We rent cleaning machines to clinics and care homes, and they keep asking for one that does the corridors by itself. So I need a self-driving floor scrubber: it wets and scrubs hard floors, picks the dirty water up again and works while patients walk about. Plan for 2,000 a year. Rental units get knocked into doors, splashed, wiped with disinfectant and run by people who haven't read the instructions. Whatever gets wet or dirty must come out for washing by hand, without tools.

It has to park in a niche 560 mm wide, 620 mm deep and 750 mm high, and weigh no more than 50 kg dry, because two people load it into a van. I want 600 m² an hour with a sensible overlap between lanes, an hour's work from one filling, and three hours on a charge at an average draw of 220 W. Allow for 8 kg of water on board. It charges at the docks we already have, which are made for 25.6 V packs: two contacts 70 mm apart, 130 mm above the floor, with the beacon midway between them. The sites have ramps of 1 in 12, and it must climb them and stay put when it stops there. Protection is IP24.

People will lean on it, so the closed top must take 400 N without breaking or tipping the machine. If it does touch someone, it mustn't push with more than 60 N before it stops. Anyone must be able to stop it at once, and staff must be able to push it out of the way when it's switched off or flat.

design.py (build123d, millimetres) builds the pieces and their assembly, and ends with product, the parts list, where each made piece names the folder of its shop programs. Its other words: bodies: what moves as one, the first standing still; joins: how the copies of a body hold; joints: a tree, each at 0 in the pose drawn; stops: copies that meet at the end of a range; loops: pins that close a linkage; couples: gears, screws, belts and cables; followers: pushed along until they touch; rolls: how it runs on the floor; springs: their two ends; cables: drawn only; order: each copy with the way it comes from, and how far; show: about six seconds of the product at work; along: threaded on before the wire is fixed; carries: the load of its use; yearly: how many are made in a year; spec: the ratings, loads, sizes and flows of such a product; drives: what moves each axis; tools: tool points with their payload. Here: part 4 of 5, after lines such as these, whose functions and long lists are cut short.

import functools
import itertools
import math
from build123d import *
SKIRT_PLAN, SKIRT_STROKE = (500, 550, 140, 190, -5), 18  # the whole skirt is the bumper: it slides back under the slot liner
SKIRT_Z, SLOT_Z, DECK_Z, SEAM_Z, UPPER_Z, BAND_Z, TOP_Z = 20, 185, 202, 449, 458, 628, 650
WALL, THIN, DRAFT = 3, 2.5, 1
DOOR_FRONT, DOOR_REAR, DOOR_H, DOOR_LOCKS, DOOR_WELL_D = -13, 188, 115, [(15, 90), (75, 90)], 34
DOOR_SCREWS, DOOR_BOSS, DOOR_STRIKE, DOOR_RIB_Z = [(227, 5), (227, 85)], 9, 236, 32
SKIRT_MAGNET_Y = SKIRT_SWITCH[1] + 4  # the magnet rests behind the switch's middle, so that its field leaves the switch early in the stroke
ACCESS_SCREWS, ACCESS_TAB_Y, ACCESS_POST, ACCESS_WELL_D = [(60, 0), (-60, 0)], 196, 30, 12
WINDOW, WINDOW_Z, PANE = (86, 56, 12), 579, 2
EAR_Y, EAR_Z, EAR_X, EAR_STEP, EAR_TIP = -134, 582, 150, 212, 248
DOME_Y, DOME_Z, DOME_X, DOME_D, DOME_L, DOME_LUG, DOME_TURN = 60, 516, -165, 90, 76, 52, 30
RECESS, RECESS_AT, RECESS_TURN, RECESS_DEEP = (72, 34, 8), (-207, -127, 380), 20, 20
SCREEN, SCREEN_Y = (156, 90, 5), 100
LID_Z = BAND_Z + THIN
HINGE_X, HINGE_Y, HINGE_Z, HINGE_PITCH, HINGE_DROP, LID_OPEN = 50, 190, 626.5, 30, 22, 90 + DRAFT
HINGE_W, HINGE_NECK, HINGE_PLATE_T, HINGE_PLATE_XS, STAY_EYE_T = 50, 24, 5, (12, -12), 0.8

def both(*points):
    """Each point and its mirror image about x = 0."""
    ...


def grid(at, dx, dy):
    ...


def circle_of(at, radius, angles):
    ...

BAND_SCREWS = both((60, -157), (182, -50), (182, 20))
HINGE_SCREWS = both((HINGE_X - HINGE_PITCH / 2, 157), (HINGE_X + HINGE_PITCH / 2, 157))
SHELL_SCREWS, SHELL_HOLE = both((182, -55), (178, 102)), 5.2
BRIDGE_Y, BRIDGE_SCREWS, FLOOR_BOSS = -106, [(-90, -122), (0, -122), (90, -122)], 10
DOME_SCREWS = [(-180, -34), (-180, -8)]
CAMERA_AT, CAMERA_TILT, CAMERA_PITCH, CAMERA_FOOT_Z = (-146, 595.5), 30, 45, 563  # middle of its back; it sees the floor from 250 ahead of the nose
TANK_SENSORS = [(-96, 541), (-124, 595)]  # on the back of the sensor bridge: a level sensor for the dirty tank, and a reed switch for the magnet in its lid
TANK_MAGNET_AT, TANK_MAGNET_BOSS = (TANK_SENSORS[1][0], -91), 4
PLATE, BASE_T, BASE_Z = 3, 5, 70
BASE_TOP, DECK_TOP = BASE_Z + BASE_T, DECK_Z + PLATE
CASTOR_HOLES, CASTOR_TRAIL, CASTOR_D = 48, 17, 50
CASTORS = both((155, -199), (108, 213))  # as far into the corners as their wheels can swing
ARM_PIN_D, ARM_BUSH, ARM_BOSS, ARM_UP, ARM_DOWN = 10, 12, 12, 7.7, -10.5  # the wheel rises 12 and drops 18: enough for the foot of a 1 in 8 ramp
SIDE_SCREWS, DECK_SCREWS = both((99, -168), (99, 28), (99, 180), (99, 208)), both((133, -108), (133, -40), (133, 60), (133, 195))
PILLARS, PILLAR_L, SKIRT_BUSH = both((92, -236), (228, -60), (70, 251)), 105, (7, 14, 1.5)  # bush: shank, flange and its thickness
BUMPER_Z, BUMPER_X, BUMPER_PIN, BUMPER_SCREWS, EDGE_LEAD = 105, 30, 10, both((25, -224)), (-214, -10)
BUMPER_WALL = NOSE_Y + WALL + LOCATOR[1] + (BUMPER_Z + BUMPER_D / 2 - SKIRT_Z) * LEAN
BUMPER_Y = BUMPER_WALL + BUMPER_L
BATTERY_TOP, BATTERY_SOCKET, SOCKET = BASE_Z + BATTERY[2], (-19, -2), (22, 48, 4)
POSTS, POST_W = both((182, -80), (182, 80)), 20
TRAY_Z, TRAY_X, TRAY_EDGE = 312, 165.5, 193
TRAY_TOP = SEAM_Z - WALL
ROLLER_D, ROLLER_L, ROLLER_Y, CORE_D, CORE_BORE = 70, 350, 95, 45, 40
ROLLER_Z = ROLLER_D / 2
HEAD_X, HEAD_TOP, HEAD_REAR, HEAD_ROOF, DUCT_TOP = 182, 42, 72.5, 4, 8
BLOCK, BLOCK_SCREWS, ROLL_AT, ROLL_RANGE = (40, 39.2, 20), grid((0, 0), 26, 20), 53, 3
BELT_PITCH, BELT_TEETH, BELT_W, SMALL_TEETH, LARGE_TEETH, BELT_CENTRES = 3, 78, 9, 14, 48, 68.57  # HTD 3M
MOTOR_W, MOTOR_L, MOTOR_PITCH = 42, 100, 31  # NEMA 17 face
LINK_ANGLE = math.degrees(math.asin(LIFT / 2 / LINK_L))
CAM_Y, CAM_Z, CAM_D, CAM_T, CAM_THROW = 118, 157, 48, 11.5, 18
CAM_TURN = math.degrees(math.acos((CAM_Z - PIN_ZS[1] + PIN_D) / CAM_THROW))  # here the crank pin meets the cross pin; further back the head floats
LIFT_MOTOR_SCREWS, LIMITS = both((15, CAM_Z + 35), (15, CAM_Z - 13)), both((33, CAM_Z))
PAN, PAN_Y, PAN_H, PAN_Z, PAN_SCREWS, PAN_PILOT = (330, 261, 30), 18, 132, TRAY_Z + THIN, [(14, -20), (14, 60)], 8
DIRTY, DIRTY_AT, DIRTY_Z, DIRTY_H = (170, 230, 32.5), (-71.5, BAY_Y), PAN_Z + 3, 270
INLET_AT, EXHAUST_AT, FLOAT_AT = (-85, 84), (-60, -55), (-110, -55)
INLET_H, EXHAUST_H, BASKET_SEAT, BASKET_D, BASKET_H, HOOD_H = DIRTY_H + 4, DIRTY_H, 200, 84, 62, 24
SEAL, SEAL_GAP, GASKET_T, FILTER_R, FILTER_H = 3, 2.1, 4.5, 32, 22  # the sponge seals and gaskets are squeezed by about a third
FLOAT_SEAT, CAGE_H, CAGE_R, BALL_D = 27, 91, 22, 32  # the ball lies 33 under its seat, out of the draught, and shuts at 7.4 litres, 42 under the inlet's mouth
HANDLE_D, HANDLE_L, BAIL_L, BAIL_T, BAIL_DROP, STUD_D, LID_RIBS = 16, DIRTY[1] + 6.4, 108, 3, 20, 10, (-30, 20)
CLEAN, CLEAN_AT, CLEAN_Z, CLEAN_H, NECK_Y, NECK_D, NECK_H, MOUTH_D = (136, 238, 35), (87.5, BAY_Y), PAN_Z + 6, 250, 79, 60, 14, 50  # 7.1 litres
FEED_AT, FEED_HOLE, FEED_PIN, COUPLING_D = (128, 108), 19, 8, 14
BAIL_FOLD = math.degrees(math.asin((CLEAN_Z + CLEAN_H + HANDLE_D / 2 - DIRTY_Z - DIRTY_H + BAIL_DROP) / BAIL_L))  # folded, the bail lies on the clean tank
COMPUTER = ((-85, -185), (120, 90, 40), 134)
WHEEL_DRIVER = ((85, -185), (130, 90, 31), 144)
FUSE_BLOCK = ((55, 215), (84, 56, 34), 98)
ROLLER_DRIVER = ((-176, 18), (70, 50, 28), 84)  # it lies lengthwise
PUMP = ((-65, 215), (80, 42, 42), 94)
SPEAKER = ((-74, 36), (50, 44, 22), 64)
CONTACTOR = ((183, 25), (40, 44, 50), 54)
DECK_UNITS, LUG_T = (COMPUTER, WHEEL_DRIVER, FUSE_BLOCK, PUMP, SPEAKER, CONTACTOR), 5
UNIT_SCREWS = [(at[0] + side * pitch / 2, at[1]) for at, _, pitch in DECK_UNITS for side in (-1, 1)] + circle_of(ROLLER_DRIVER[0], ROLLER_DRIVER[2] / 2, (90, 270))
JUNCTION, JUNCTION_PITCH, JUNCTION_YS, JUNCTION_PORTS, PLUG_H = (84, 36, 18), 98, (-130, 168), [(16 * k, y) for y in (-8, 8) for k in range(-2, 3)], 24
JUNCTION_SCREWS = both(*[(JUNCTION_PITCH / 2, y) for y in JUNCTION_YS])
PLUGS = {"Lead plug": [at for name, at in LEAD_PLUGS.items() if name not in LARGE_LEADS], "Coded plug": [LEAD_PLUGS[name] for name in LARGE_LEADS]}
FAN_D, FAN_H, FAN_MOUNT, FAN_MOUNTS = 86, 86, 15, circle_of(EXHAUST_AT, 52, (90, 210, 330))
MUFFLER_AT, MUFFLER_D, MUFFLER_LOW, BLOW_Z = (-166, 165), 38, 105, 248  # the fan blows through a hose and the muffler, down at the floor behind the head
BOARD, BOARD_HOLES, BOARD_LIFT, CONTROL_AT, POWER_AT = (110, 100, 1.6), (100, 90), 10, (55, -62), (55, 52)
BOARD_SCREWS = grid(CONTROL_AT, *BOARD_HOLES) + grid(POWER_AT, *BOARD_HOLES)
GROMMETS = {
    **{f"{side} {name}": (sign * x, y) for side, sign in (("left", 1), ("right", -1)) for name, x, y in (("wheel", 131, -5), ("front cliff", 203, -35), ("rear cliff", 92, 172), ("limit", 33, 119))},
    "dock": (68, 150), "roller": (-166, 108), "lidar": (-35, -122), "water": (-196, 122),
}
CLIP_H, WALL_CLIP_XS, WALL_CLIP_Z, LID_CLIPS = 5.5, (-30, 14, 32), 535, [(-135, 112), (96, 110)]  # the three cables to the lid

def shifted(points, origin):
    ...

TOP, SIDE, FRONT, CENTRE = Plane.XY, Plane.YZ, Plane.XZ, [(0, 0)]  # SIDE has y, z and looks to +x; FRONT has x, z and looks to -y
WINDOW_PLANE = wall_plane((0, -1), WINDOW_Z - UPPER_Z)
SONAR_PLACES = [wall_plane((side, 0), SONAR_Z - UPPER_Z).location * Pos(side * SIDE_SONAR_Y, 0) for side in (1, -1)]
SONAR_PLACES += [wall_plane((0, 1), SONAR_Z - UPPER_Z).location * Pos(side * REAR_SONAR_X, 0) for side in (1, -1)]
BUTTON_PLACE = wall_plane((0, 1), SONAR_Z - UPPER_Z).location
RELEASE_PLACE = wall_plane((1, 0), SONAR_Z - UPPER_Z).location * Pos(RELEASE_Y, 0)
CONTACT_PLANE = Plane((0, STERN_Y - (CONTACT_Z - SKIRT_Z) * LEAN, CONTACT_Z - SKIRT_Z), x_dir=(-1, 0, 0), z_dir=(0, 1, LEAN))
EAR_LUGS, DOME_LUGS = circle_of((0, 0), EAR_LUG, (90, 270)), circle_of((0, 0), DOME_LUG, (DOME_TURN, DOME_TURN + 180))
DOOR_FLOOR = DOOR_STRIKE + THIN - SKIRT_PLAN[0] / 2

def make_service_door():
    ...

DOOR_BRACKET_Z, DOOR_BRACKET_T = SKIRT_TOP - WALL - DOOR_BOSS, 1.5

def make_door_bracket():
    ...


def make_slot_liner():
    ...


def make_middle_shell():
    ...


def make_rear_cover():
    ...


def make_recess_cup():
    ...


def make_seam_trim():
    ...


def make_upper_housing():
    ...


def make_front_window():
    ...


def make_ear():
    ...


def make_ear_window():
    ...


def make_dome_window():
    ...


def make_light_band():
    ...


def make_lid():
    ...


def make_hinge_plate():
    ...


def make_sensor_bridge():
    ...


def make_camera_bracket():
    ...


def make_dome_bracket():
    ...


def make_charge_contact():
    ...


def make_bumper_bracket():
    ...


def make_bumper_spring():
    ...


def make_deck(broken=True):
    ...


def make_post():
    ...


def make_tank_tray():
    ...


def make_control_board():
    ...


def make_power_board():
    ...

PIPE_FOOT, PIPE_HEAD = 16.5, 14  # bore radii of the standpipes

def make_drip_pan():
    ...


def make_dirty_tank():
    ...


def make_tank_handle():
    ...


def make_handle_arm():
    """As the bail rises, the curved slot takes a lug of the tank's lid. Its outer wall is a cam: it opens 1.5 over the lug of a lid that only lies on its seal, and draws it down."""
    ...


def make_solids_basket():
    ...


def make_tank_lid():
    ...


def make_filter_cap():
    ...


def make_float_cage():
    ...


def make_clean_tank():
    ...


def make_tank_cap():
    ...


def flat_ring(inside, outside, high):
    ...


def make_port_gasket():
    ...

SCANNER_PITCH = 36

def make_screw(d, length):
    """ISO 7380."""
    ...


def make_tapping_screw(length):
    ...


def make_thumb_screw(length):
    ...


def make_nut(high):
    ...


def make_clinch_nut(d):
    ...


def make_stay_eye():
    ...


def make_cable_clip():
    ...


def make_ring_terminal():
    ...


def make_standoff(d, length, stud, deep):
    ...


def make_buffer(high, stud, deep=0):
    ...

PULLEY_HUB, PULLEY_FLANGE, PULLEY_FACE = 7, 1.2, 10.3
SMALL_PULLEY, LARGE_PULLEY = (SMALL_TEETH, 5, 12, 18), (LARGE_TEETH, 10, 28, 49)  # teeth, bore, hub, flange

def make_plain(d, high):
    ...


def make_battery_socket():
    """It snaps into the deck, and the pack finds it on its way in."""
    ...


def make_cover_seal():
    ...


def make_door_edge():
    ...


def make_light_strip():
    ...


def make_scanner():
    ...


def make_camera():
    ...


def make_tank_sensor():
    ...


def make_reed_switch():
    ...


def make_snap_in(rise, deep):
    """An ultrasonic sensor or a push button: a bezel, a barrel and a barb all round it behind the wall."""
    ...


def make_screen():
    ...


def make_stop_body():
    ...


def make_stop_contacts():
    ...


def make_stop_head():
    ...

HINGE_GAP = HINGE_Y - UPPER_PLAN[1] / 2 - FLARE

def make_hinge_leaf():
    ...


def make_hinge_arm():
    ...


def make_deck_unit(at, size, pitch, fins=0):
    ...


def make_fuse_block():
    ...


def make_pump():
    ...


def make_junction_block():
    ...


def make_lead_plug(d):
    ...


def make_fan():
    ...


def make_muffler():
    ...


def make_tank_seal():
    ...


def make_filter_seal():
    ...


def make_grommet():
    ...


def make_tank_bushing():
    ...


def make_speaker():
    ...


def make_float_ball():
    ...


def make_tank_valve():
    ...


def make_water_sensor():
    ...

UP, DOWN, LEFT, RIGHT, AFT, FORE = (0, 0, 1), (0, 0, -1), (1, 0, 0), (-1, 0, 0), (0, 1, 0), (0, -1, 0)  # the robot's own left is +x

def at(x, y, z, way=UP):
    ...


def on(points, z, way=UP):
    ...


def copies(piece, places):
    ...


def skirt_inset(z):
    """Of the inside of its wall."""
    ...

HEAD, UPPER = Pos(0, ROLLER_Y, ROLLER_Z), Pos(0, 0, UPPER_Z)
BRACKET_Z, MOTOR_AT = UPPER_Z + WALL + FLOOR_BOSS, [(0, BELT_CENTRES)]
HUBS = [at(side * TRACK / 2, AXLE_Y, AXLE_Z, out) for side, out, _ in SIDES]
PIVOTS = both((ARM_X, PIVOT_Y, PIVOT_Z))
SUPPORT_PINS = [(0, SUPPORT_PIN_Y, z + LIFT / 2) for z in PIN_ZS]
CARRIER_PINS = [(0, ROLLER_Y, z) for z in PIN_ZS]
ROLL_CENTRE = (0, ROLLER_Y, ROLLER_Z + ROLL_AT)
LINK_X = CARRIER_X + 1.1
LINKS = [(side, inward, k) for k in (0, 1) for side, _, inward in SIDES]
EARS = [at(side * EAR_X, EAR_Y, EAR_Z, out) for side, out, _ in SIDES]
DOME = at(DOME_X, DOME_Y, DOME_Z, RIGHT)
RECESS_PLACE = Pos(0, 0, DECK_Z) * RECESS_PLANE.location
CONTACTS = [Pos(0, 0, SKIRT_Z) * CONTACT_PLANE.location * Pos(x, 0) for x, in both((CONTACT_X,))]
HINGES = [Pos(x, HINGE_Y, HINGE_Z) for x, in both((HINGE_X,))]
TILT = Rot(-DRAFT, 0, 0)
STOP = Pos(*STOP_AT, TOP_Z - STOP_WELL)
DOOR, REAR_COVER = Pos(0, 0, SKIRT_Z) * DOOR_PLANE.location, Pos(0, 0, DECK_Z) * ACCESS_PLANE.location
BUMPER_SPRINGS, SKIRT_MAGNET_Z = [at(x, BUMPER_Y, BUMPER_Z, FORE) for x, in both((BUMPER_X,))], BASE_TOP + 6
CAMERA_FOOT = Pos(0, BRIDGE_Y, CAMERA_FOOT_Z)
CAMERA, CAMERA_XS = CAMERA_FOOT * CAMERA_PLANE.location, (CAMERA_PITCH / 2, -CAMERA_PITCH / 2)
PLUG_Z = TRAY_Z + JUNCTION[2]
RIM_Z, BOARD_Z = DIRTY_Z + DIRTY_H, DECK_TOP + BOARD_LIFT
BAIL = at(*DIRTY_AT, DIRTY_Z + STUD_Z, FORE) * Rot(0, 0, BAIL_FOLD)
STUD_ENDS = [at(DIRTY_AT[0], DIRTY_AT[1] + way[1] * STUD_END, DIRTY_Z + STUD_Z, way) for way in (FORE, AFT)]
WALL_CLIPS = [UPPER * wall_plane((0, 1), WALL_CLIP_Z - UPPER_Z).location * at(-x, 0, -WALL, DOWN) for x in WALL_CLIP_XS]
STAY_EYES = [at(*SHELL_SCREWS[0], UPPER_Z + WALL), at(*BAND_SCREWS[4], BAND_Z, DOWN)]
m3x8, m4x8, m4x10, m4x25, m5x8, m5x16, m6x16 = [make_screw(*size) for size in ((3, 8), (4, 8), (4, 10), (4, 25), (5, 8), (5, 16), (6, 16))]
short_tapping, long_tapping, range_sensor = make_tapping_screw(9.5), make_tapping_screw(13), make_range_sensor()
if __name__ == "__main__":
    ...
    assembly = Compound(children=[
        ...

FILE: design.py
        Pos(0, BUMPER_Y, BASE_TOP) * make_bumper_bracket(),  # Bumper bracket-1
        *copies(m5x8, on(BUMPER_SCREWS, BASE_Z, DOWN)),  # Bumper screw
        *copies(make_standoff(4, BUMPER_PIN, 6, 7), BUMPER_SPRINGS),  # Bumper pin
        *copies(make_bumper_spring(), BUMPER_SPRINGS),  # Bumper spring
        Pos(DOOR_STRIKE, 0, DOOR_BRACKET_Z) * make_door_bracket(),  # Door bracket-1
        *copies(short_tapping, on(DOOR_SCREWS, DOOR_BRACKET_Z - DOOR_BRACKET_T, DOWN)),  # Door bracket screw
        DOOR * make_service_door(),  # Service door-1
        *copies(make_clinch_nut(4), [DOOR * p for p in on(DOOR_LOCKS, DOOR_FLOOR - THIN - DOOR_BRACKET_T, DOWN)]),  # Door nut
        *copies(make_thumb_screw(8), [DOOR * p for p in on(DOOR_LOCKS, DOOR_FLOOR)]),  # Door screw
        at(SKIRT_PLAN[0] / 2 - skirt_inset(SKIRT_MAGNET_Z), SKIRT_MAGNET_Y, SKIRT_MAGNET_Z, RIGHT) * Rot(DRAFT, 0, 0) * make_plain(6, 3),  # Skirt magnet-1
        Pos(0, 0, SKIRT_Z) * make_door_edge(),  # Door edge-1
        Pos(0, 0, SKIRT_Z) * CONTACT_PLANE.location * make_snap_in(2, 18),  # Dock sensor-1
        *copies(make_charge_contact(), CONTACTS),  # Charge contact
        *copies(make_nut(3), [p * at(0, 0, -WALL, DOWN) for p in CONTACTS]),  # Contact nut
        *copies(make_ring_terminal(), [p * at(0, 0, -WALL - 3, DOWN) * Rot(0, 0, 180) for p in CONTACTS]),  # Contact terminal
        *copies(make_nut(5.2), [p * at(0, 0, -WALL - 4, DOWN) for p in CONTACTS]),  # Terminal nut
        Pos(0, 0, SLOT_Z) * make_slot_liner(),  # Slot liner-1
        *copies(make_screw(4, 16), on(PILLARS, SLOT_Z + THIN)),  # Skirt screw

        Pos(0, 0, DECK_Z) * make_deck(),  # Deck-1
        *copies(m5x8, on(DECK_SCREWS, DECK_TOP)),  # Deck screw
        *copies(make_clinch_nut(4), on(UNIT_SCREWS + FAN_MOUNTS, DECK_Z, DOWN)),  # Deck nut
        *copies(make_grommet(), on(GROMMETS.values(), DECK_Z)),  # Grommet

        Pos(*BATTERY_SOCKET, DECK_Z) * make_battery_socket(),  # Battery socket-1
        *copies(make_post(), on(POSTS, DECK_TOP)),  # Post
        *copies(m6x16, on(POSTS, DECK_Z, DOWN) + on(POSTS, TRAY_TOP)),  # Post screw
        Pos(*COMPUTER[0], DECK_TOP) * make_deck_unit(*COMPUTER, fins=11),  # Navigation computer-1
        Pos(*WHEEL_DRIVER[0], DECK_TOP) * make_deck_unit(*WHEEL_DRIVER, fins=13),  # Wheel driver-1
        Pos(*ROLLER_DRIVER[0], DECK_TOP) * Rot(0, 0, 90) * make_deck_unit(*ROLLER_DRIVER, fins=7),  # Roller driver-1
        Pos(*FUSE_BLOCK[0], DECK_TOP) * make_fuse_block(),  # Fuse block-1
        Pos(*PUMP[0], DECK_TOP) * make_pump(),  # Water pump-1
        Pos(*SPEAKER[0], DECK_TOP) * make_speaker(),  # Speaker-1
        Pos(*CONTACTOR[0], DECK_TOP) * make_deck_unit(*CONTACTOR),  # Contactor-1
        *copies(m4x10, on(UNIT_SCREWS, DECK_TOP + LUG_T) + on(JUNCTION_SCREWS, TRAY_Z + LUG_T)),  # Unit screw
        *copies(make_buffer(FAN_MOUNT, 10, 5), on(FAN_MOUNTS, DECK_TOP)),  # Fan mount
        Pos(*MUFFLER_AT, DECK_Z) * make_muffler(),  # Muffler-1
        Pos(*EXHAUST_AT, DECK_TOP + FAN_MOUNT) * make_fan(),  # Suction fan-1
        *copies(m4x8, on(FAN_MOUNTS, DECK_TOP + FAN_MOUNT + 4)),  # Fan screw
        *copies(make_standoff(3, BOARD_LIFT, 6, 7), on(BOARD_SCREWS, DECK_TOP)),  # Board standoff
        Pos(*CONTROL_AT, BOARD_Z) * make_control_board(),  # Control board-1
        Pos(*POWER_AT, BOARD_Z) * make_power_board(),  # Power board-1
        *copies(m3x8, on(BOARD_SCREWS, BOARD_Z + BOARD[2])),  # Board screw
        Pos(0, 0, TRAY_Z) * make_tank_tray(),  # Tank tray-1
        *copies(make_clinch_nut(4), on(JUNCTION_SCREWS, TRAY_Z - PLATE, DOWN) + on(SHELL_SCREWS, TRAY_TOP - PLATE, DOWN) + [REAR_COVER * p for p in on(ACCESS_SCREWS, -ACCESS_POST - PLATE, DOWN)]),  # Tray nut
        Pos(0, 0, TRAY_Z) * make_drip_pan(),  # Drip pan-1
        *copies(short_tapping, on(PAN_SCREWS, TRAY_Z - PLATE, DOWN)),  # Pan screw
        Pos(*FEED_AT, TRAY_Z - PLATE - 1) * make_water_sensor(),  # Water sensor-1
        *copies(make_junction_block(), on([(0, y) for y in JUNCTION_YS], TRAY_Z)),  # Junction block
        *copies(make_lead_plug(8), on(PLUGS["Lead plug"], PLUG_Z)),  # Lead plug
        *copies(make_lead_plug(12), on(PLUGS["Coded plug"], PLUG_Z)),  # Coded plug
        *copies(make_port_gasket(), on([INLET_AT, EXHAUST_AT], PAN_Z) + on([EXHAUST_AT], TRAY_Z - PLATE, DOWN)),  # Port gasket

        Pos(0, 0, DECK_Z) * make_middle_shell(),  # Middle shell-1
        *copies(make_standoff(4, ACCESS_POST, 6, 10), [REAR_COVER * p for p in on(ACCESS_SCREWS, -ACCESS_POST)]),  # Cover post
        REAR_COVER * make_rear_cover(),  # Rear cover-1
        REAR_COVER * make_cover_seal(),  # Cover seal-1
        *copies(m4x10, [REAR_COVER * p for p in on(ACCESS_SCREWS, THIN)]),  # Rear cover screw
        RECESS_PLACE * make_recess_cup(),  # Recess cup-1
        *copies(range_sensor, [p * Pos(0, 0, EAR_TIP - EAR_X - WALL) for p in EARS] + [RECESS_PLACE * Pos(0, 0, -RECESS_DEEP - THIN)]),  # Range sensor
        Pos(0, 0, SEAM_Z) * make_seam_trim(),  # Seam trim-1
        UPPER * make_upper_housing(),  # Upper housing-1
        *copies(m4x25, [STAY_EYES[0] * Pos(0, 0, STAY_EYE_T), *on(SHELL_SCREWS[1:], UPPER_Z + WALL)]),  # Shell screw
        *copies(make_stay_eye(), STAY_EYES),  # Stay eye
        *copies(make_cable_clip(), WALL_CLIPS + [at(*p, TOP_Z - WALL, DOWN) * Rot(0, 0, 90 * k) for k, p in enumerate(LID_CLIPS)]),  # Cable clip
        UPPER * WINDOW_PLANE.offset(0.5 - PANE).location * make_front_window(),  # Front window-1
        *copies(make_ear(), EARS),  # Ear
        *copies(make_ear_window(), [p * Pos(0, 0, EAR_TIP - EAR_X + 0.5 - PANE) for p in EARS]),  # Ear window
        Pos(0, BRIDGE_Y, BRACKET_Z) * make_sensor_bridge(),  # Sensor bridge-1
        *copies(short_tapping, on(BRIDGE_SCREWS + DOME_SCREWS, BRACKET_Z + 2)),  # Bracket screw
        *copies(short_tapping, [p * at(u, v, -2, DOWN) for p in EARS for u, v in EAR_LUGS] + [DOME * at(u, v, -2, DOWN) for u, v in DOME_LUGS]),  # Pod screw
        at(TANK_SENSORS[0][0], BRIDGE_Y, TANK_SENSORS[0][1], AFT) * make_tank_sensor(),  # Tank sensor-1
        at(TANK_SENSORS[1][0], BRIDGE_Y, TANK_SENSORS[1][1], AFT) * make_reed_switch(),  # Reed switch-1
        CAMERA_FOOT * make_camera_bracket(),  # Camera bracket-1
        *copies(make_clinch_nut(4), [CAMERA_FOOT * at(x, -4, 0, FORE) for x in CAMERA_XS]),  # Camera nut
        CAMERA * make_camera(),  # Depth camera-1
        *copies(m4x8, [CAMERA * at(x, 0, -2, DOWN) for x in CAMERA_XS] + [CAMERA_FOOT * at(x, 0, 0, AFT) for x in CAMERA_XS]),  # Camera screw
        DOME * make_dome_window(),  # Dome window-1
        Pos(DOME_X, 0, BRACKET_Z) * make_dome_bracket(),  # Dome bracket-1
        DOME * make_scanner(),  # Dome lidar-1
        *copies(m3x8, [DOME * at(u, v, -2, DOWN) for u, v in grid((0, 0), SCANNER_PITCH, SCANNER_PITCH)]),  # Dome lidar screw
        *copies(make_snap_in(2, 22), [UPPER * p for p in SONAR_PLACES]),  # Ultrasonic sensor
        UPPER * BUTTON_PLACE * make_snap_in(2.5, 18),  # Power button-1
        UPPER * RELEASE_PLACE * make_snap_in(2.5, 18),  # Brake release button-1

        Pos(*DIRTY_AT, DIRTY_Z) * make_dirty_tank(),  # Dirty tank-1
        BAIL * Pos(BAIL_L, 0) * make_tank_handle(),  # Tank handle-1
        *copies(make_handle_arm(), [BAIL * Pos(0, 0, z) for z in (HANDLE_L / 2, -HANDLE_L / 2 - BAIL_T)]),  # Handle arm
        *copies(flat_ring(3.2, 15, 1), STUD_ENDS),  # Bail washer
        *copies(make_tapping_screw(6.5), [p * Pos(0, 0, 1) for p in STUD_ENDS]),  # Bail screw
        *copies(m5x16, [BAIL * at(BAIL_L, 0, way[2] * (HANDLE_L / 2 + BAIL_T), way) for way in (UP, DOWN)]),  # Handle screw
        Pos(*INLET_AT, DIRTY_Z + BASKET_SEAT) * make_solids_basket(),  # Solids basket-1
        Pos(*DIRTY_AT, RIM_Z) * make_tank_lid(),  # Tank lid-1
        Pos(*TANK_MAGNET_AT, RIM_Z + SEAL_GAP + WALL + TANK_MAGNET_BOSS - 3) * make_plain(6, 3),  # Tank magnet-1
        Pos(*DIRTY_AT, RIM_Z) * make_tank_seal(),  # Tank seal-1
        Pos(*EXHAUST_AT, RIM_Z + SEAL_GAP - SEAL) * flat_ring(27, 36, SEAL),  # Pipe seal-1
        Pos(*FLOAT_AT, RIM_Z + SEAL_GAP) * make_float_cage(),  # Float cage-1
        Pos(*FLOAT_AT, RIM_Z + SEAL_GAP - CAGE_H + 2 + BALL_D / 2) * make_float_ball(),  # Float ball-1
        Pos(*EXHAUST_AT, RIM_Z + SEAL_GAP + WALL) * flat_ring(2 * PIPE_HEAD - 0.5, 48, FILTER_H + 1),  # Air filter-1
        Pos(*DIRTY_AT, RIM_Z + SEAL_GAP + WALL + FILTER_H) * make_filter_cap(),  # Filter cap-1
        Pos(*DIRTY_AT, RIM_Z + SEAL_GAP + WALL + FILTER_H) * make_filter_seal(),  # Filter seal-1
        Pos(*CLEAN_AT, CLEAN_Z) * make_clean_tank(),  # Clean tank-1
        Pos(*FEED_AT, CLEAN_Z) * make_tank_bushing(),  # Tank bushing-1
        Pos(*FEED_AT, CLEAN_Z) * make_tank_valve(),  # Tank outlet-1
        Pos(*CLEAN_AT, CLEAN_Z) * Pos(0, NECK_Y, CLEAN_H + NECK_H) * make_tank_cap(),  # Tank cap-1

        Pos(0, 0, LID_Z) * make_lid(),  # Lid-1
        Pos(0, 0, BAND_Z) * make_light_band(),  # Light band-1
        Pos(0, 0, BAND_Z) * make_light_strip(),  # LED strip-1
        *copies(long_tapping, on(BAND_SCREWS[:4] + BAND_SCREWS[5:], BAND_Z, DOWN) + [STAY_EYES[1] * Pos(0, 0, STAY_EYE_T)] + on(HINGE_SCREWS, BAND_Z - 3, DOWN)),  # Lid screw
        Pos(0, SCREEN_Y, TOP_Z - 1.5) * make_screen(),  # Touch screen-1
        STOP * make_stop_body(),  # Emergency stop body-1
        STOP * make_stop_contacts(),  # Emergency stop contacts-1
        STOP * make_stop_head(),  # Emergency stop button-1
        STOP * Pos(0, 0, -WALL - 4) * flat_ring(16, 20, 4),  # Emergency stop nut-1
        *copies(make_hinge_leaf(), [p * TILT for p in HINGES]),  # Hinge leaf
        *copies(make_hinge_arm(), HINGES),  # Hinge arm
        Pos(0, HINGE_Y, HINGE_Z) * TILT * at(0, -HINGE_GAP - WALL, -HINGE_DROP, FORE) * make_hinge_plate(),  # Hinge plate-1
        *copies(m4x8, [Pos(x, HINGE_Y, HINGE_Z) * TILT * at(0, -HINGE_GAP, -HINGE_DROP, AFT) for x in HINGE_PLATE_XS]),  # Hinge plate screw
        *copies(make_screw(4, 12), [p * TILT * at(x, 3.5 - HINGE_GAP, -HINGE_DROP, AFT) for p in HINGES for x, in both((HINGE_PITCH / 2,))]),  # Hinge screw
    ])


# ---------------------------------------------------------------- the product
def n(name, *numbers):
    """Names of copies: n("Post", 4) is all four, n("Post", 2, 3) the second to the third."""
    first, last = (1, *numbers)[-2:] if numbers else (1, 1)
    return [f"{name}-{k}" for k in range(first, last + 1)]


def one(*names):
    return [f"{name}-1" for name in names]


def put(names, way=None, travel=30, **more):
    return {"put": [names] if isinstance(names, str) else names, **({"from": list(way), "travel": travel} if way else {}), **more}


def made(material, finish, *names, **more):
    return {name: {"folder": name.lower().replace(" ", "_"), "material": material, "finish": finish, **more} for name in names}


def bought(what, material, finish, grams, **more):
    return {"bought": what, "material": material, "finish": finish, "grams": grams, **more}


def standard(what, *names, **more):
    return {name: {"bought": what, **more} for name in names}


def thread(d, start, end, male=False, pitch=None):
    return {"male": male, "d": d, "pitch": pitch or {3: 0.5, 4: 0.7, 6: 1}[d], "from": list(start), "to": list(end)}


def tapped(d, points, start, end):
    return [thread(d, (x, y, start), (x, y, end)) for x, y in points]


def standoff(d, length, stud, deep, grams):
    return bought(f"hexagon standoff M{d} x {length}, male-female", "steel", "zinc steel", grams, threads=[thread(d, (0, 0, 0), (0, 0, -stud), True), *tapped(d, CENTRE, length, length - deep)])


def pulley(teeth, bore, hub, grams):
    return bought(f"timing pulley HTD 3M, {teeth} teeth, 9 mm belt, bore {bore}", "aluminium 6061", "aluminium", grams, threads=[thread(3, (bore / 2, 0, PULLEY_HUB / 2), (hub / 2, 0, PULLEY_HUB / 2))])


WHITE, BLACK, GREY, ORANGE, BLACK_PAINT = "#f2f1ee plastic", "black plastic", "dark grey plastic", "#e66a10 plastic", "black paint"
WET = {"material": "stainless steel", "finish": "stainless steel"}
CASTOR = "plate swivel castor with grey rubber wheel 50 x 20, holes 48 x 48, height 70, offset 17, 40 kg"
HUB_MOTOR = "brushless hub motor 6.5 inch, 24 V 150 W, 4 N m rated, 12 N m peak, spring-applied brake 6 N m 24 V 7 W, Hall sensors and 1024 line encoder, polyurethane tyre"
ROLLER_MOTOR = "brushless motor 42 x 100, 24 V 95 W, 0.3 N m at 3000 rpm, Hall sensors, D shaft 5, IP54"
LIFT_DRIVE = "self-locking worm gear motor 5840, 24 V, 10 rpm, 3.5 N m, D shaft 8"
LIDAR = "2D lidar, time of flight, 12 m, 5 V 1 W"
STOP_BUTTON = "mushroom emergency stop switch for a 16 mm hole, head 30, twist to release, 2 NC"
HINGE = "torque hinge 50 wide with cranked arm and stop, 1 N m"

PIECES = {
    **made("PC-ABS", WHITE, "Skirt", "Service door", "Middle shell", "Rear cover", "Upper housing", "Lid", "Ear", "Recess cup"),
    **made("ABS", BLACK, "Slot liner", "Seam trim"),
    **made("PC", "#86a4ff plastic", "Light band"),
    **made("PC", BLACK, "Dome window"),  # clear in the infrared, like the orange panes
    **made("acrylic", ORANGE, "Front window", "Ear window"),
    **made("mild steel S235", BLACK_PAINT, "Base plate", "Rear plate", "Left side plate", "Right side plate", "Lift support"),
    **made("mild steel S235", "zinc steel", "Arm clevis", "Bumper bracket", "Hinge plate", "Counterweight"),
    **made("steel C45", "zinc steel", "Axle clamp"),
    **made("steel DC01", "zinc steel", "Battery strap", "Lidar stand", "Door bracket"),
    **made("aluminium 5052-H32", BLACK_PAINT, "Deck"),
    **made("aluminium 5052-H32", "aluminium", "Tank tray", "Sensor bridge", "Dome bracket", "Camera bracket", "Lift link", "Idle plate", "Battery hatch"),
    **made("aluminium 6061-T6", "aluminium", "Wheel arm", "Post", "Bearing hub", "Lift cam"),
    **made("aluminium 6063-T6", "aluminium", "Head housing", "Roller core"),
    **made("stainless steel 304", "stainless steel", "Drive plate", "Roll yoke", "Head carrier", "Nozzle bar", "Handle arm"),
    **made("stainless steel 303", "stainless steel", "Arm pin", "Lift pin", "Roll pin", "Spindle", "Stub axle"),
    **made("acetal (POM)", "white plastic", "Spring seat", "Roll block", "Drive plug", "Idle plug", "Tank handle", "Skid"),
    **made("spring steel", "steel", "Wheel spring", "Bumper spring"),
    **made("brass C360", "nickel", "Charge contact"),
    **made("rubber NBR", "black rubber", "Squeegee blade", "Side wiper"),
    **made("foam", "black rubber", "Battery pad", "Blade pad", "Port gasket"),
    **made("PP", GREY, "Belt cover", "Suction port", "Tank lid", "Drip pan"),
    **made("PP", "#8d949b plastic", "Dirty tank"),
    **made("PP", "#2f6fc0 plastic", "Solids basket", "Float cage", "Filter cap"),
    **made("TPE", "#2f6fc0 plastic", "Tank cap"),
    **made("HDPE", "#dfe9ee plastic", "Clean tank"),
    **made("FR4", "green plastic", "Control board", "Power board"),
    **standard("ISO7380 M3x8", "Cliff sensor screw", "Lidar screw", "Board screw", "Dome lidar screw"),
    **standard("ISO7380 M3x16", "Limit switch screw"),
    **standard("ISO7380 M4x8", "Stand screw", "Camera screw", "Hinge plate screw"),
    **standard("ISO7380 M4x10", "Unit screw", "Rear cover screw"),
    **standard("ISO7380 M4x12", "Hinge screw"),
    **standard("ISO7380 M4x16, nylon patch", "Skirt screw", finish="blackened steel"),
    **standard("ISO7380 M4x25, nylon patch", "Shell screw", finish="blackened steel"),
    **standard("ISO7380 M5x8", "Strap screw", "Deck screw"),
    **standard("ISO7380 M5x16", "Seat screw", "Skid screw"),
    **standard("ISO7380 M6x16", "Post screw"),
    # what carries the wheels, turns or shakes is bought with its thread lock on
    **standard("ISO7380 M4x8, thread lock", "Lift motor screw", "Fan screw"),
    **standard("ISO7380 M5x8, thread lock", "Castor screw", "Hatch screw", "Side plate screw", "Support screw", "Bumper screw"),
    **standard("ISO7380 M5x10, thread lock", "Clevis screw"),
    **standard("ISO7380 M6x20, thread lock, tightened to 4.5 N m", "Clamp screw"),
    **standard("ISO4026 M4x16, thread lock", "Cam set screw"),
    **standard("ISO7380 M3x8, thread lock", "Roller motor screw", **WET),
    **standard("ISO7380 M4x8, thread lock", "Hub screw", "Cover screw", "Port screw", "Carrier screw", **WET),
    **standard("ISO7380 M4x10, thread lock", "Drive plate screw", "Stub screw", **WET),
    **standard("ISO7380 M4x25, thread lock", "Roll block screw", **WET),
    **standard("ISO7380 M5x12, thread lock", "Weight screw", **WET),
    **standard("ISO4026 M3x8, thread lock", "Roller pulley screw", **WET),
    **standard("ISO4026 M3x4, thread lock", "Motor pulley screw", **WET),
    **standard("ISO7380 M5x16", "Handle screw", **WET),
    **standard("TAPPING 2.9x6.5", "Bail screw", **WET),
    **standard("TAPPING 2.9x9.5", "Bracket screw", "Pod screw", "Door bracket screw", "Pan screw"),
    **standard("TAPPING 2.9x13", "Lid screw"),
    **standard("CLINCH M3", "Stand nut"),
    **standard("CLINCH M4", "Deck nut", "Tray nut", "Camera nut", "Door nut"),
    **standard("CLINCH M4", "Cover nut", "Yoke nut", **WET),  # the hardened grade, for stainless sheet
    **standard("CLINCH M5", "Clevis nut", "Side plate nut"),
    **standard("ISO4035 M6", "Contact nut", material="brass", finish="brass"),
    **standard("ISO4032 M6", "Terminal nut", material="brass", finish="brass"),
    **standard("ISO2338 4x12", "Plug pin", **WET),
    **standard("DIN6799 8", "Arm clip", **WET),
    **standard("DIN6799 7", "Lift clip", **WET),
    **standard("BEARING 6000", "Spindle bearing outer", "Spindle bearing inner"),
    **standard("BEARING 608", "Idle bearing outer", "Idle bearing inner", **WET),  # with rubber seals
    **standard("MAGNET 6x3", "Cam magnet", "Skirt magnet", "Tank magnet"),
    **{name: bought(f"knurled thumb screw M4 x {length}, with collar and nylon patch, head 16 x 9.5", *WET.values(), 8, threads=[thread(4, (0, 0, 0), (0, 0, -length), True)]) for name, length in (("Idle plate screw", 10), ("Door screw", 8))},
    "Crank pin": bought("shoulder screw 8 x 30, M6, ISO 7379, 12.9, thread lock", "steel", "blackened steel", 19, threads=[thread(6, (0, 0, 0), (0, 0, -11), True)]),
    "Skirt pillar": standoff(4, PILLAR_L, 8, 13, 32),
    "Cover post": standoff(4, ACCESS_POST, 6, 10, 9),
    "Bumper pin": standoff(4, BUMPER_PIN, 6, 7, 3),
    "Spring locator": bought("spring locator for a bore of 10, flange 14, self-adhesive", "ABS", BLACK, 0.4),
    "Skirt bush": bought("flanged spacer bush 4.2 x 7 x 5, flange 14 x 1.5", "acetal", "white plastic", 0.4),
    "Bail washer": bought("large washer 3.2 x 15 x 1", *WET.values(), 1.3),
    "Board standoff": standoff(3, BOARD_LIFT, 6, 7, 2),
    "Arm bush": bought("flanged plain bush 10 x 12 x 10, flange 18, plastic", "filled pa6 with solid lubricant", GREY, 0.7),
    "Link bush": bought("flanged plain bush 8 x 10 x 5.5, flange 15, plastic", "filled pa6 with solid lubricant", GREY, 0.37),
    "Arm buffer": bought("rubber stop buffer 15 x 10, stud M4 x 6", "rubber", "black rubber", 4, threads=[thread(4, (0, 0, 0), (0, 0, -6), True)]),
    "Fan mount": bought("rubber buffer mount 15 x 15 M4, stud 10 mm and tapped hole", "rubber", "black rubber", 7, threads=[thread(4, (0, 0, 0), (0, 0, -10), True), *tapped(4, CENTRE, FAN_MOUNT, FAN_MOUNT - 5)]),
    "Castor plate": bought(CASTOR, "zinc steel", "zinc steel", 86),
    "Castor fork": bought(CASTOR, "zinc steel", "zinc steel", 93),
    "Castor wheel": bought(CASTOR, "rubber", "grey", 33),
    "Hub motor stator": bought(HUB_MOTOR, "steel", "copper", 1450),
    "Hub motor bearing": bought(HUB_MOTOR, "steel", "steel", 40),
    "Hub motor brake": bought(HUB_MOTOR, "steel", "blackened steel", 250),
    "Hub motor rotor": bought(HUB_MOTOR, "aluminium", "dark grey paint", 1150),
    "Tyre": bought(HUB_MOTOR, "polyurethane", "black rubber", 340),
    "Roller motor": bought(ROLLER_MOTOR, "steel", BLACK_PAINT, 640, threads=tapped(3, grid((0, 0), MOTOR_PITCH, MOTOR_PITCH), 0, -6)),
    "Roller motor rotor": bought(ROLLER_MOTOR, "steel", "steel", 200),
    "Roller pulley": pulley(*LARGE_PULLEY[:3], 62),
    "Motor pulley": pulley(*SMALL_PULLEY[:3], 5.6),
    "Belt": bought(f"timing belt round-tooth 3 mm pitch (HTD 3M), {BELT_W} wide, endless, {BELT_TEETH * BELT_PITCH} long, {BELT_TEETH} teeth", "rubber", "black rubber", 4.6, flexible=True),
    "Pulley spacer": bought("spacer ring 10 x 14 x 4", "stainless steel", "stainless steel", 2.4),
    "Spindle seal": bought("radial lip seal DIN 3760, 14 x 24 x 7, NBR", "rubber", "black rubber", 4.6),
    "Roller sleeve": bought("microfibre scrubbing sleeve 70 x 45 x 350", "felt", "#3f62b8", 160),
    "Dust mop": bought("microfibre dust mop 363 x 18, with a slide-in T rib", "felt", "dark grey", 40),
    "Nozzle plug": bought("sealing plug 6 x 6", "stainless steel", "stainless steel", 1.3),
    "Feed elbow": bought("push-in reducing elbow, tube 8 to tube 6", "acetal", GREY, 7),
    "Lift gearbox": bought(LIFT_DRIVE, "zinc alloy", "zinc alloy", 230, threads=tapped(4, shifted(LIFT_MOTOR_SCREWS, (0, CAM_Z)), 0, -6)),
    "Lift motor": bought(LIFT_DRIVE, "nickel steel", "nickel", 160),
    "Lift motor shaft": bought(LIFT_DRIVE, "steel", "steel", 18.7),
    "Limit switch": bought("Hall limit switch, potted, 5 V, with lead", "PBT", BLACK, 6),
    "Battery": bought("lithium iron phosphate battery pack 25.6 V 30 Ah with BMS on CAN, thermistor, 60 A fuse, switch input, reserve output 24 V 1 A, handle and blind-mate plug", "ABS", "#27457a plastic", 7000),
    "Battery socket": bought("floating blind-mate socket, snap-in, 2 contacts of 75 A for 10 mm2 and 6 of 3 A", "PA6", BLACK, 35),
    "Contactor": bought("sealed DC contactor 100 A, makes 500 A, 24 V 3 W coil", "PA6", BLACK, 190),
    "Fuse block": bought("covered blade fuse block 32 V 80 A, two feeds and a negative bus on M5 studs, fuses 40, 15, 10, 10 and 10 A", "PBT", BLACK, 150),
    "Cliff sensor": bought("infrared cliff sensor 5 V", "ABS", BLACK, 9),
    "Lidar base": bought(LIDAR, "ABS", BLACK, 35),
    "Lidar head": bought(LIDAR, "PC", "#e0b030 plastic", 12),
    "Dome lidar": bought("3D lidar, hemispherical, 12 V 8 W", "aluminium", "dark grey paint", 240, threads=tapped(3, grid((0, 0), SCANNER_PITCH, SCANNER_PITCH), 0, 7)),
    "Depth camera": bought("structured-light depth camera, USB 5 V 2 W", "aluminium", BLACK_PAINT, 75, threads=tapped(4, both((CAMERA_PITCH / 2, 0)), 0, 9)),
    "Range sensor": bought("time-of-flight range sensor 5 V, RS-485, with adhesive gasket", "ABS", "#6b5228 plastic", 6),
    "Ultrasonic sensor": bought("ultrasonic sensor, snap-in 19 mm, 5 V, RS-485", "ABS", BLACK, 14),
    "Dock sensor": bought("infrared docking receiver, snap-in 19 mm, 5 V, RS-485", "ABS", BLACK, 10),
    "Tank sensor": bought("capacitive level sensor 5 V, senses through a plastic wall at up to 12 mm, open collector, self-adhesive", "ABS", BLACK, 7),
    "Reed switch": bought("flat reed switch, normally open, 5 V, closes 15 mm from a 6 x 3 magnet, self-adhesive", "ABS", BLACK, 4),
    "Water sensor": bought("optical in-line water detector 5 V, push-in 8 to barb 6", "PP", "white plastic", 8),
    "Junction block": bought("sealed junction block IP67, 8 keyed M8 sockets and 2 M12, coded A and B, with trunk leads", "PA6", GREY, 75),
    "Lead plug": bought("keyed snap-in M8 plug, moulded on its lead", "TPU", BLACK, 4),
    "Coded plug": bought("snap-in M12 plug, coded A or B for its one socket, moulded on its lead", "TPU", BLACK, 8),
    "Power button": bought("latching push button, 2 poles, snap-in 19 mm, IP65", "PA6", "light grey plastic", 10),
    "Brake release button": bought("momentary push button 24 V 2 A, snap-in 19 mm, IP65", "PA6", "light grey plastic", 10),
    "Cover seal": bought("closed-cell foam sealing tape 8 x 3, self-adhesive, joined ring", "foam", "black rubber", 3),
    "Bumper edge": bought("pressure-sensitive bumper edge, clip-on profile, 1610 long", "rubber EPDM", "black rubber", 100),
    "Door edge": bought("edge trim, clip-on profile, 205 long", "rubber EPDM", "black rubber", 12),
    "Contact terminal": bought("ring terminal M6, yellow", "copper", "tin", 2),
    "Navigation computer": bought("fanless navigation computer 12 V 20 W with inertial unit, Wi-Fi and 4G", "aluminium", BLACK_PAINT, 620),
    "Wheel driver": bought("dual brushless servo driver 24 V, 15 A rated and 30 A peak an axis, CAN, two brake outputs with a 24 V release input", "aluminium", "dark grey paint", 430),
    "Roller driver": bought("brushless motor driver 24 V 8 A, CAN", "aluminium", "dark grey paint", 140),
    "Water pump": bought("peristaltic pump 24 V 6 W, 50 to 250 mL/min, shut when it stands, with suppression", "PA6", GREY, 190),
    "Speaker": bought("boxed speaker 8 ohm 3 W", "ABS", BLACK, 45),
    "Suction fan": bought("wet-rated brushless suction fan 24 V 200 W, 12 kPa, with driver", "PBT-GF30", GREY, 720),
    "Grommet": bought("split grommet with strain relief for a 20 mm hole in 3 mm plate, cable 3 to 7", "rubber", "black rubber", 2.2),
    "Cable bush": bought("snap-in cable bushing for an 11.5 hole in 5 mm plate, bore 8", "PA6", BLACK, 0.5),
    "Cable clip": bought("self-adhesive cable clip 14 x 14, cable 3 to 4", "PA6", "white plastic", 0.7),
    "Stay eye": bought("eye terminal M4, swaged on a 1.5 mm wire rope", *WET.values(), 1.1),
    "Hose cuff": bought("end cuff of the suction hose, for a 30 mm spigot", "rubber EPDM", "dark grey rubber", 8),
    "Hose clamp": bought("stepless ear clamp 36, 7 wide", *WET.values(), 4.3),
    "Tank bushing": bought("tank bushing for a 19 mm hole in a 3 mm wall, bore 13", "rubber EPDM", "black rubber", 1.9),
    "Pipe seal": bought("silicone sponge ring 27 x 36 x 3", "silicone", "black rubber", 0.7),
    "Filter seal": bought("soft silicone sponge cord 2 x 4, joined ring", "silicone foam", "black rubber", 0.9),
    "Muffler": bought("foam-lined exhaust silencer 38 x 160, snap-in, for a 30 mm hose", "PP", GREY, 75),
    "Tank seal": bought("silicone sponge cord 4 x 3, joined ring", "silicone", "black rubber", 5),
    "Float ball": bought("hollow PP float ball 32, wall 3.5", "PP", "white plastic", 8, rattles=True),
    "Air filter": bought("washable droplet and lint filter, open-cell foam 20 ppi, 48 x 28 x 23", "foam", "dark grey", 1),
    "Tank outlet": bought("self-closing tank valve with strainer, opened by an 8 mm pin", "acetal", "white plastic", 4),
    "LED strip": bought("flexible addressable LED strip 5 V 4 W, 8 wide, self-adhesive", "silicone", "#86a4ff plastic", 28),
    "Touch screen": bought("touch screen 6.5 inch, 12 V 4 W, with adhesive frame", "glass", "#4a5578 paint", 220),
    "Emergency stop body": bought(STOP_BUTTON, "pa6", BLACK, 5, threads=[thread(16, (0, 0, -9.5), (0, 0, -0.5), True, 1)]),
    "Emergency stop contacts": bought(STOP_BUTTON, "pa6", "grey plastic", 5),
    "Emergency stop button": bought(STOP_BUTTON, "pa6", "red plastic", 6),
    "Emergency stop nut": bought(STOP_BUTTON, "pa6", "grey plastic", 1.5, threads=[thread(16, (0, 0, 0), (0, 0, 4), False, 1)]),
    "Hinge leaf": bought(HINGE, "zinc alloy", "light grey paint", 38),
    "Hinge arm": bought(HINGE, "zinc alloy", "light grey paint", 32),
}
PIECES["Charge contact"]["threads"] = [thread(6, (0, 0, -16), (0, 0, -2), True)]

WHEELS, CASTOR_NAMES = ("left", "right"), ("front left", "front right", "rear left", "rear right")
LINK_NAMES = ("lower left link", "lower right link", "upper left link", "upper right link")
BODIES = {
    "frame": one("Base plate"),
    # a hub motor's bearing is one ring on the arm, though its outer race turns with the wheel
    **{f"{side} arm": [f"Wheel arm-{k}", f"Hub motor stator-{k}", f"Hub motor brake-{k}", f"Axle clamp-{k}", f"Arm buffer-{k}", *[c for name in ("Arm bush", "Hub motor bearing", "Clamp screw") for c in n(name, 2 * k - 1, 2 * k)]] for k, side in enumerate(WHEELS, 1)},
    **{f"{side} wheel": [f"Hub motor rotor-{k}", f"Tyre-{k}"] for k, side in enumerate(WHEELS, 1)},
    **{f"{name} fork": [f"Castor fork-{k}"] for k, name in enumerate(CASTOR_NAMES, 1)},
    **{f"{name} castor": [f"Castor wheel-{k}"] for k, name in enumerate(CASTOR_NAMES, 1)},
    **{name: [f"Lift link-{k}", *n("Link bush", 2 * k - 1, 2 * k)] for k, name in enumerate(LINK_NAMES, 1)},
    "cam": one("Lift motor shaft", "Lift cam", "Cam set screw", "Crank pin", "Cam magnet"),
    "carrier": one("Head carrier", "Roll yoke", "Roll pin") + n("Yoke nut", 2) + n("Carrier screw", 2) + n("Lift pin", 2) + n("Lift clip", 4) + n("Lift clip", 9, 10),
    "head": one("Head housing", "Drive plate", "Bearing hub", "Spindle seal", "Roller motor", "Belt", "Belt cover", "Idle bearing inner", "Stub axle", "Stub screw", "Idle plate", "Nozzle bar", "Nozzle plug", "Feed elbow", "Suction port", "Roll block")
    + one("Counterweight", "Squeegee blade", "Blade pad", "Dust mop", "Hose cuff", "Hose clamp") + n("Weight screw", 2) + n("Cover nut", 2) + n("Side wiper", 2)
    + n("Drive plate screw", 3) + n("Hub screw", 3) + n("Spindle bearing outer", 2) + n("Roller motor screw", 4) + n("Cover screw", 2) + n("Idle plate screw", 3) + n("Port screw", 2) + n("Roll block screw", 4),
    "roller": one("Roller core", "Roller sleeve", "Drive plug", "Idle plug", "Idle bearing outer", "Spindle", "Pulley spacer", "Roller pulley", "Roller pulley screw") + n("Spindle bearing inner", 2) + n("Plug pin", 2),
    "roller rotor": one("Roller motor rotor", "Motor pulley", "Motor pulley screw"),
    "lid": one("Lid", "Light band", "LED strip", "Touch screen", "Emergency stop body", "Emergency stop nut", "Emergency stop contacts") + n("Lid screw", 10) + n("Hinge arm", 2) + n("Cable clip", 4, 5) + ["Stay eye-2"],
    "stop button": one("Emergency stop button"),
    "skirt": one("Skirt", "Bumper edge", "Skirt magnet", "Dock sensor", "Door bracket", "Service door", "Door edge")
    + [c for name in ("Charge contact", "Contact nut", "Contact terminal", "Terminal nut", "Door bracket screw", "Door nut", "Door screw", "Spring locator") for c in n(name, 2)],
    "bail": one("Tank handle") + n("Handle arm", 2) + n("Handle screw", 2),
}


def joined(how, copies, *holders):
    """Each copy to its holder; several holders take their turns."""
    return [[copy, holders[k % len(holders)], how] for k, copy in enumerate(copies)]


JOINS = [
    *[[f"Arm bush-{k}", f"Wheel arm-{(k + 1) // 2}", "press"] for k in range(1, 5)],
    *[[f"Link bush-{k}", f"Lift link-{(k + 1) // 2}", "press"] for k in range(1, 9)],
    *joined("press", n("Stand nut", 2), "Lidar stand-1"), *joined("press", n("Clevis nut", 4), *n("Arm clevis", 2)), *joined("press", n("Side plate nut", 8), *one("Left side plate", "Right side plate")),
    *joined("press", n("Cover nut", 2), "Drive plate-1"), *joined("press", n("Yoke nut", 2), "Roll yoke-1"), *joined("press", n("Deck nut", len(UNIT_SCREWS + FAN_MOUNTS)), "Deck-1"), *joined("press", n("Tray nut", 10), "Tank tray-1"),
    *joined("press", n("Camera nut", 2), "Camera bracket-1"), *joined("press", n("Door nut", 2), "Door bracket-1"), *joined("snap", n("Side wiper", 2), *one("Drive plate", "Idle plate")),
    *joined("press", n("Spindle bearing outer", 2) + one("Spindle seal"), "Bearing hub-1"), *joined("press", n("Spindle bearing inner", 2), "Spindle-1"), *joined("press", one("Idle bearing outer"), "Idle plug-1"),
    *joined("press", one("Drive plug", "Idle plug") + n("Plug pin", 2), "Roller core-1"),  # the cross pins hold the plugs, and the sleeve covers the pins
    *joined("press", n("Hose cuff", 4), *one("Suction port", "Drip pan", "Suction fan", "Muffler")), *joined("clamp", n("Hose clamp", 4), *n("Hose cuff", 4)),
    *joined("press", one("Tank seal", "Pipe seal", "Filter seal", "Air filter", "Tank magnet"), "Tank lid-1"), ["Filter seal-1", "Filter cap-1", "press"], ["Tank outlet-1", "Tank bushing-1", "press"], *joined("press", n("Port gasket", 3), "Drip pan-1"),
    ["Feed elbow-1", "Nozzle bar-1", "press"], ["Water sensor-1", "Drip pan-1", "press"],  # the toothed collet of a push-in fitting
    *[[f"{name}-{k}", f"Junction block-{1 + (y > 0)}", "press"] for name, places in PLUGS.items() for k, (_, y) in enumerate(places, 1)],  # its snap ring
    ["Float cage-1", "Tank lid-1", "weld"],  # spin welded
    *joined("clamp", one("Bumper edge", "Door edge"), *one("Skirt", "Service door")),
    *joined("snap", n("Grommet", len(GROMMETS)) + one("Battery socket", "Muffler"), "Deck-1"), ["Dock sensor-1", "Skirt-1", "snap"], ["Cable bush-1", "Base plate-1", "snap"],
    *joined("snap", n("Ultrasonic sensor", 4) + one("Power button", "Brake release button"), "Upper housing-1"), *joined("snap", one("Tank cap", "Tank bushing"), "Clean tank-1"),
    *joined("rests", one("Dirty tank", "Clean tank"), "Drip pan-1"), *joined("rests", one("Solids basket", "Tank seal"), "Dirty tank-1"),
    *joined("glue", n("Battery pad", 2), *n("Battery strap", 2)), ["Blade pad-1", "Squeegee blade-1", "glue"], ["Dust mop-1", "Head housing-1", "rests"],
    *joined("glue", n("Spring locator", 2), "Skirt-1"), *joined("glue", one("Tank sensor", "Reed switch"), "Sensor bridge-1"),
    *joined("glue", n("Ear window", 2) + n("Range sensor", 2), *n("Ear", 2)), ["Range sensor-3", "Recess cup-1", "glue"],

    *joined("glue", n("Cable clip", 3) + one("Front window"), "Upper housing-1"), *joined("glue", n("Cable clip", 4, 5) + one("Touch screen"), "Lid-1"),
    *[[f"{a}-1", f"{b}-1", "glue"] for a, b in [("Roller sleeve", "Roller core"), ("Nozzle plug", "Nozzle bar"), ("Nozzle bar", "Drive plate"), ("Cam magnet", "Lift cam"), ("Skirt magnet", "Service door"), ("Cover seal", "Rear cover"), ("Recess cup", "Middle shell"), ("LED strip", "Light band")]],
]


def hinge(name, on_body, moves, where, axis, span=None, **more):
    return {"name": name, "type": "hinge", "on": on_body, "moves": moves, "at": list(where), "axis": list(axis), **({"range": list(span)} if span else {}), **more}


BAIL_UP, LIFT_SWING, LIFT_FLOAT = round(90 - BAIL_FOLD, 1), round(2 * LINK_ANGLE, 1), -3.5  # with the crank down, the head can follow the floor 5 lower
JOINTS = [
    *[hinge(f"{side} suspension", "frame", f"{side} arm", pivot, LEFT, (ARM_DOWN, ARM_UP)) for side, pivot in zip(WHEELS, PIVOTS)],
    *[hinge(f"{side} wheel", f"{side} arm", f"{side} wheel", hub.position, LEFT) for side, hub in zip(WHEELS, HUBS)],
    *[hinge(f"{name} swivel", "frame", f"{name} fork", (x, y, BASE_Z), UP) for name, (x, y) in zip(CASTOR_NAMES, CASTORS)],
    *[hinge(f"{name} castor", f"{name} fork", f"{name} castor", (x, y + CASTOR_TRAIL, CASTOR_D / 2), LEFT) for name, (x, y) in zip(CASTOR_NAMES, CASTORS)],
    hinge("lift cam", "frame", "cam", (0, CAM_Y, CAM_Z), FORE, (round(-CAM_TURN), round(180 - CAM_TURN))),
    *[hinge(name, "frame", name, (side * LINK_X, *SUPPORT_PINS[k][1:]), RIGHT) for name, (side, _, k) in zip(LINK_NAMES, LINKS) if name != "upper left link"],
    hinge("head lift", "frame", "upper left link", (LINK_X, *SUPPORT_PINS[1][1:]), RIGHT, (LIFT_FLOAT, LIFT_SWING)),
    hinge("carrier", "upper left link", "carrier", (LINK_X, *CARRIER_PINS[1][1:]), RIGHT),
    hinge("head roll", "carrier", "head", ROLL_CENTRE, AFT, (-ROLL_RANGE, ROLL_RANGE), holds_by="load", after={"head lift": LIFT_SWING}),
    hinge("roller", "head", "roller", (0, ROLLER_Y, ROLLER_Z), LEFT),  # its rear face runs up to the scraper lip
    hinge("roller motor", "head", "roller rotor", (-HEAD_X, ROLLER_Y, ROLLER_Z + BELT_CENTRES), LEFT),
    hinge("lid", "frame", "lid", (0, HINGE_Y, HINGE_Z), RIGHT, (0, LID_OPEN), holds_by=one("Hinge leaf", "Hinge arm")),
    {"name": "stop button", "type": "slide", "on": "lid", "moves": "stop button", "at": list(STOP.position), "axis": list(DOWN), "range": [0, 4], "holds_by": one("Emergency stop body", "Emergency stop button")},
    {"name": "bumper", "type": "slide", "on": "frame", "moves": "skirt", "at": [0, BUMPER_WALL, BUMPER_Z], "axis": list(AFT), "range": [0, SKIRT_STROKE]},
    hinge("bail", "frame", "bail", BAIL.position, FORE, (0, BAIL_UP), holds_by="hand", after={"lid": LID_OPEN}),
]


def group(name, *steps):
    return {"group": name, "steps": list(steps)}


def castors(first, last):
    return [*[put([f"Castor plate-{k}", f"Castor fork-{k}", f"Castor wheel-{k}"], DOWN) for k in (first, last)], put(n("Castor screw", 4 * first - 3, 4 * last), DOWN, 10)]


def wheel_unit(k, out, inward):
    pair = lambda name: n(name, 2 * k - 1, 2 * k)
    return [group(f"clevis {k}", put(f"Arm clevis-{k}"), put(n("Clevis nut", 4)[k - 1::2], DOWN, 45)),
            group(f"wheel unit {k}", put(f"Wheel arm-{k}"), put(f"Arm bush-{2 * k - 1}", LEFT, 12), put(f"Arm bush-{2 * k}", RIGHT, 12), put(f"Arm buffer-{k}", UP, 10),
                  put([f"Hub motor stator-{k}", f"Hub motor brake-{k}", f"Hub motor rotor-{k}", f"Tyre-{k}", *pair("Hub motor bearing")], out), put(f"Axle clamp-{k}", UP, 50), put(pair("Clamp screw"), UP),
                  put(f"@clevis {k}", FORE, 50), put(f"Arm pin-{k}", inward, 40), put(pair("Arm clip"), UP, 20)),
            put(f"@wheel unit {k}", path=[[0, -13.5, 0], [0, 0, -130]])]


CAM_COS, CAM_SIN = circle_of((0, 0), 1, [CAM_TURN])[0]
ORDER = [
    put("Base plate-1"), put(n("Arm buffer", 3, 4), UP),
    *wheel_unit(1, LEFT, RIGHT), *wheel_unit(2, RIGHT, LEFT), put(n("Clevis screw", 4), UP),
    *castors(1, 2), put(n("Skid", 2), DOWN), put(n("Skid screw", 2), UP), put(n("Cliff sensor", 4), UP), put(n("Cliff sensor screw", 4), UP), put("Cable bush-1", UP), put("Limit switch-3", UP), put("Limit switch screw-3", UP),
    *[step for k in (1, 2) for step in (group(f"strap {k}", put(f"Battery strap-{k}"), put(f"Battery pad-{k}", DOWN, 110)), put(f"@strap {k}", UP, 120))], put(n("Strap screw", 4), UP),
    group("stand", put("Lidar stand-1"), put(n("Stand nut", 2), DOWN, 90)), put("@stand", UP), put(n("Stand screw", 2), UP), put(one("Lidar base", "Lidar head"), UP), put(n("Lidar screw", 2), UP),
    group("spindle", put("Bearing hub-1"), put(one("Spindle bearing outer", "Spindle bearing inner"), RIGHT), put(["Spindle bearing outer-2", "Spindle bearing inner-2"], RIGHT), put("Spindle-1", LEFT, 60), put("Spindle seal-1", LEFT, 40)),
    group("nozzle", put("Nozzle bar-1"), put("Nozzle plug-1", LEFT, 10)),
    group("drive end", put("Drive plate-1"), put(n("Cover nut", 2), LEFT), put("@spindle", LEFT, 40), put(n("Hub screw", 3), RIGHT), put(one("Roller motor", "Roller motor rotor"), LEFT), put(n("Roller motor screw", 4), RIGHT),
          put("Pulley spacer-1", RIGHT), put(one("Roller pulley", "Motor pulley"), RIGHT), put(one("Roller pulley screw", "Motor pulley screw"), FORE, 15), put("Belt-1", in_place="wound"),  # laid on with the motor slid down
          put("Side wiper-1", LEFT, 70)),
    group("roller", put("Roller core-1"), put("Drive plug-1", RIGHT, 60), put("Idle plug-1", LEFT), put(n("Plug pin", 2), FORE, 15), put(one("Idle bearing outer", "Idle bearing inner"), LEFT, 12), put("Roller sleeve-1", RIGHT, 360)),
    group("idle end", put("Idle plate-1"), put("Stub axle-1", RIGHT), put("Stub screw-1", LEFT), put("Side wiper-2", RIGHT)),
    group("blade", put("Squeegee blade-1"), put("Blade pad-1", UP, 10)),
    group("yoke", put("Roll yoke-1"), put(n("Yoke nut", 2), DOWN)),
    group("head", put("Head housing-1"), put("Counterweight-1", UP), put(n("Weight screw", 2), DOWN, 60), put("@drive end", RIGHT, 110), put(n("Drive plate screw", 3), RIGHT), put("Belt cover-1", RIGHT), put(n("Cover screw", 2), RIGHT),
          put("@blade", LEFT, 370), put("@nozzle", LEFT, 400), put("Feed elbow-1", RIGHT),
          put("Suction port-1", UP), put(n("Port screw", 2), UP), put("Hose cuff-1", UP), put("Hose clamp-1", UP), put("Roll block-1", UP), put(n("Roll block screw", 4), UP),
          put("@yoke", UP), put("Roll pin-1", FORE, 60), put(n("Lift clip", 9, 10), UP, 20), put("Head carrier-1", UP), put(n("Carrier screw", 2), UP), put(n("Lift pin", 2), LEFT, 125)),
    group("cam", put("Lift cam-1"), put("Crank pin-1", FORE), put("Cam magnet-1", (CAM_COS, 0, CAM_SIN), 10)),
    *[group(name, put(f"Lift link-{k}"), put(n("Link bush", 2 * k - 1, 2 * k), inward, 10)) for k, (name, (_, inward, _)) in enumerate(zip(LINK_NAMES, LINKS), 1)],
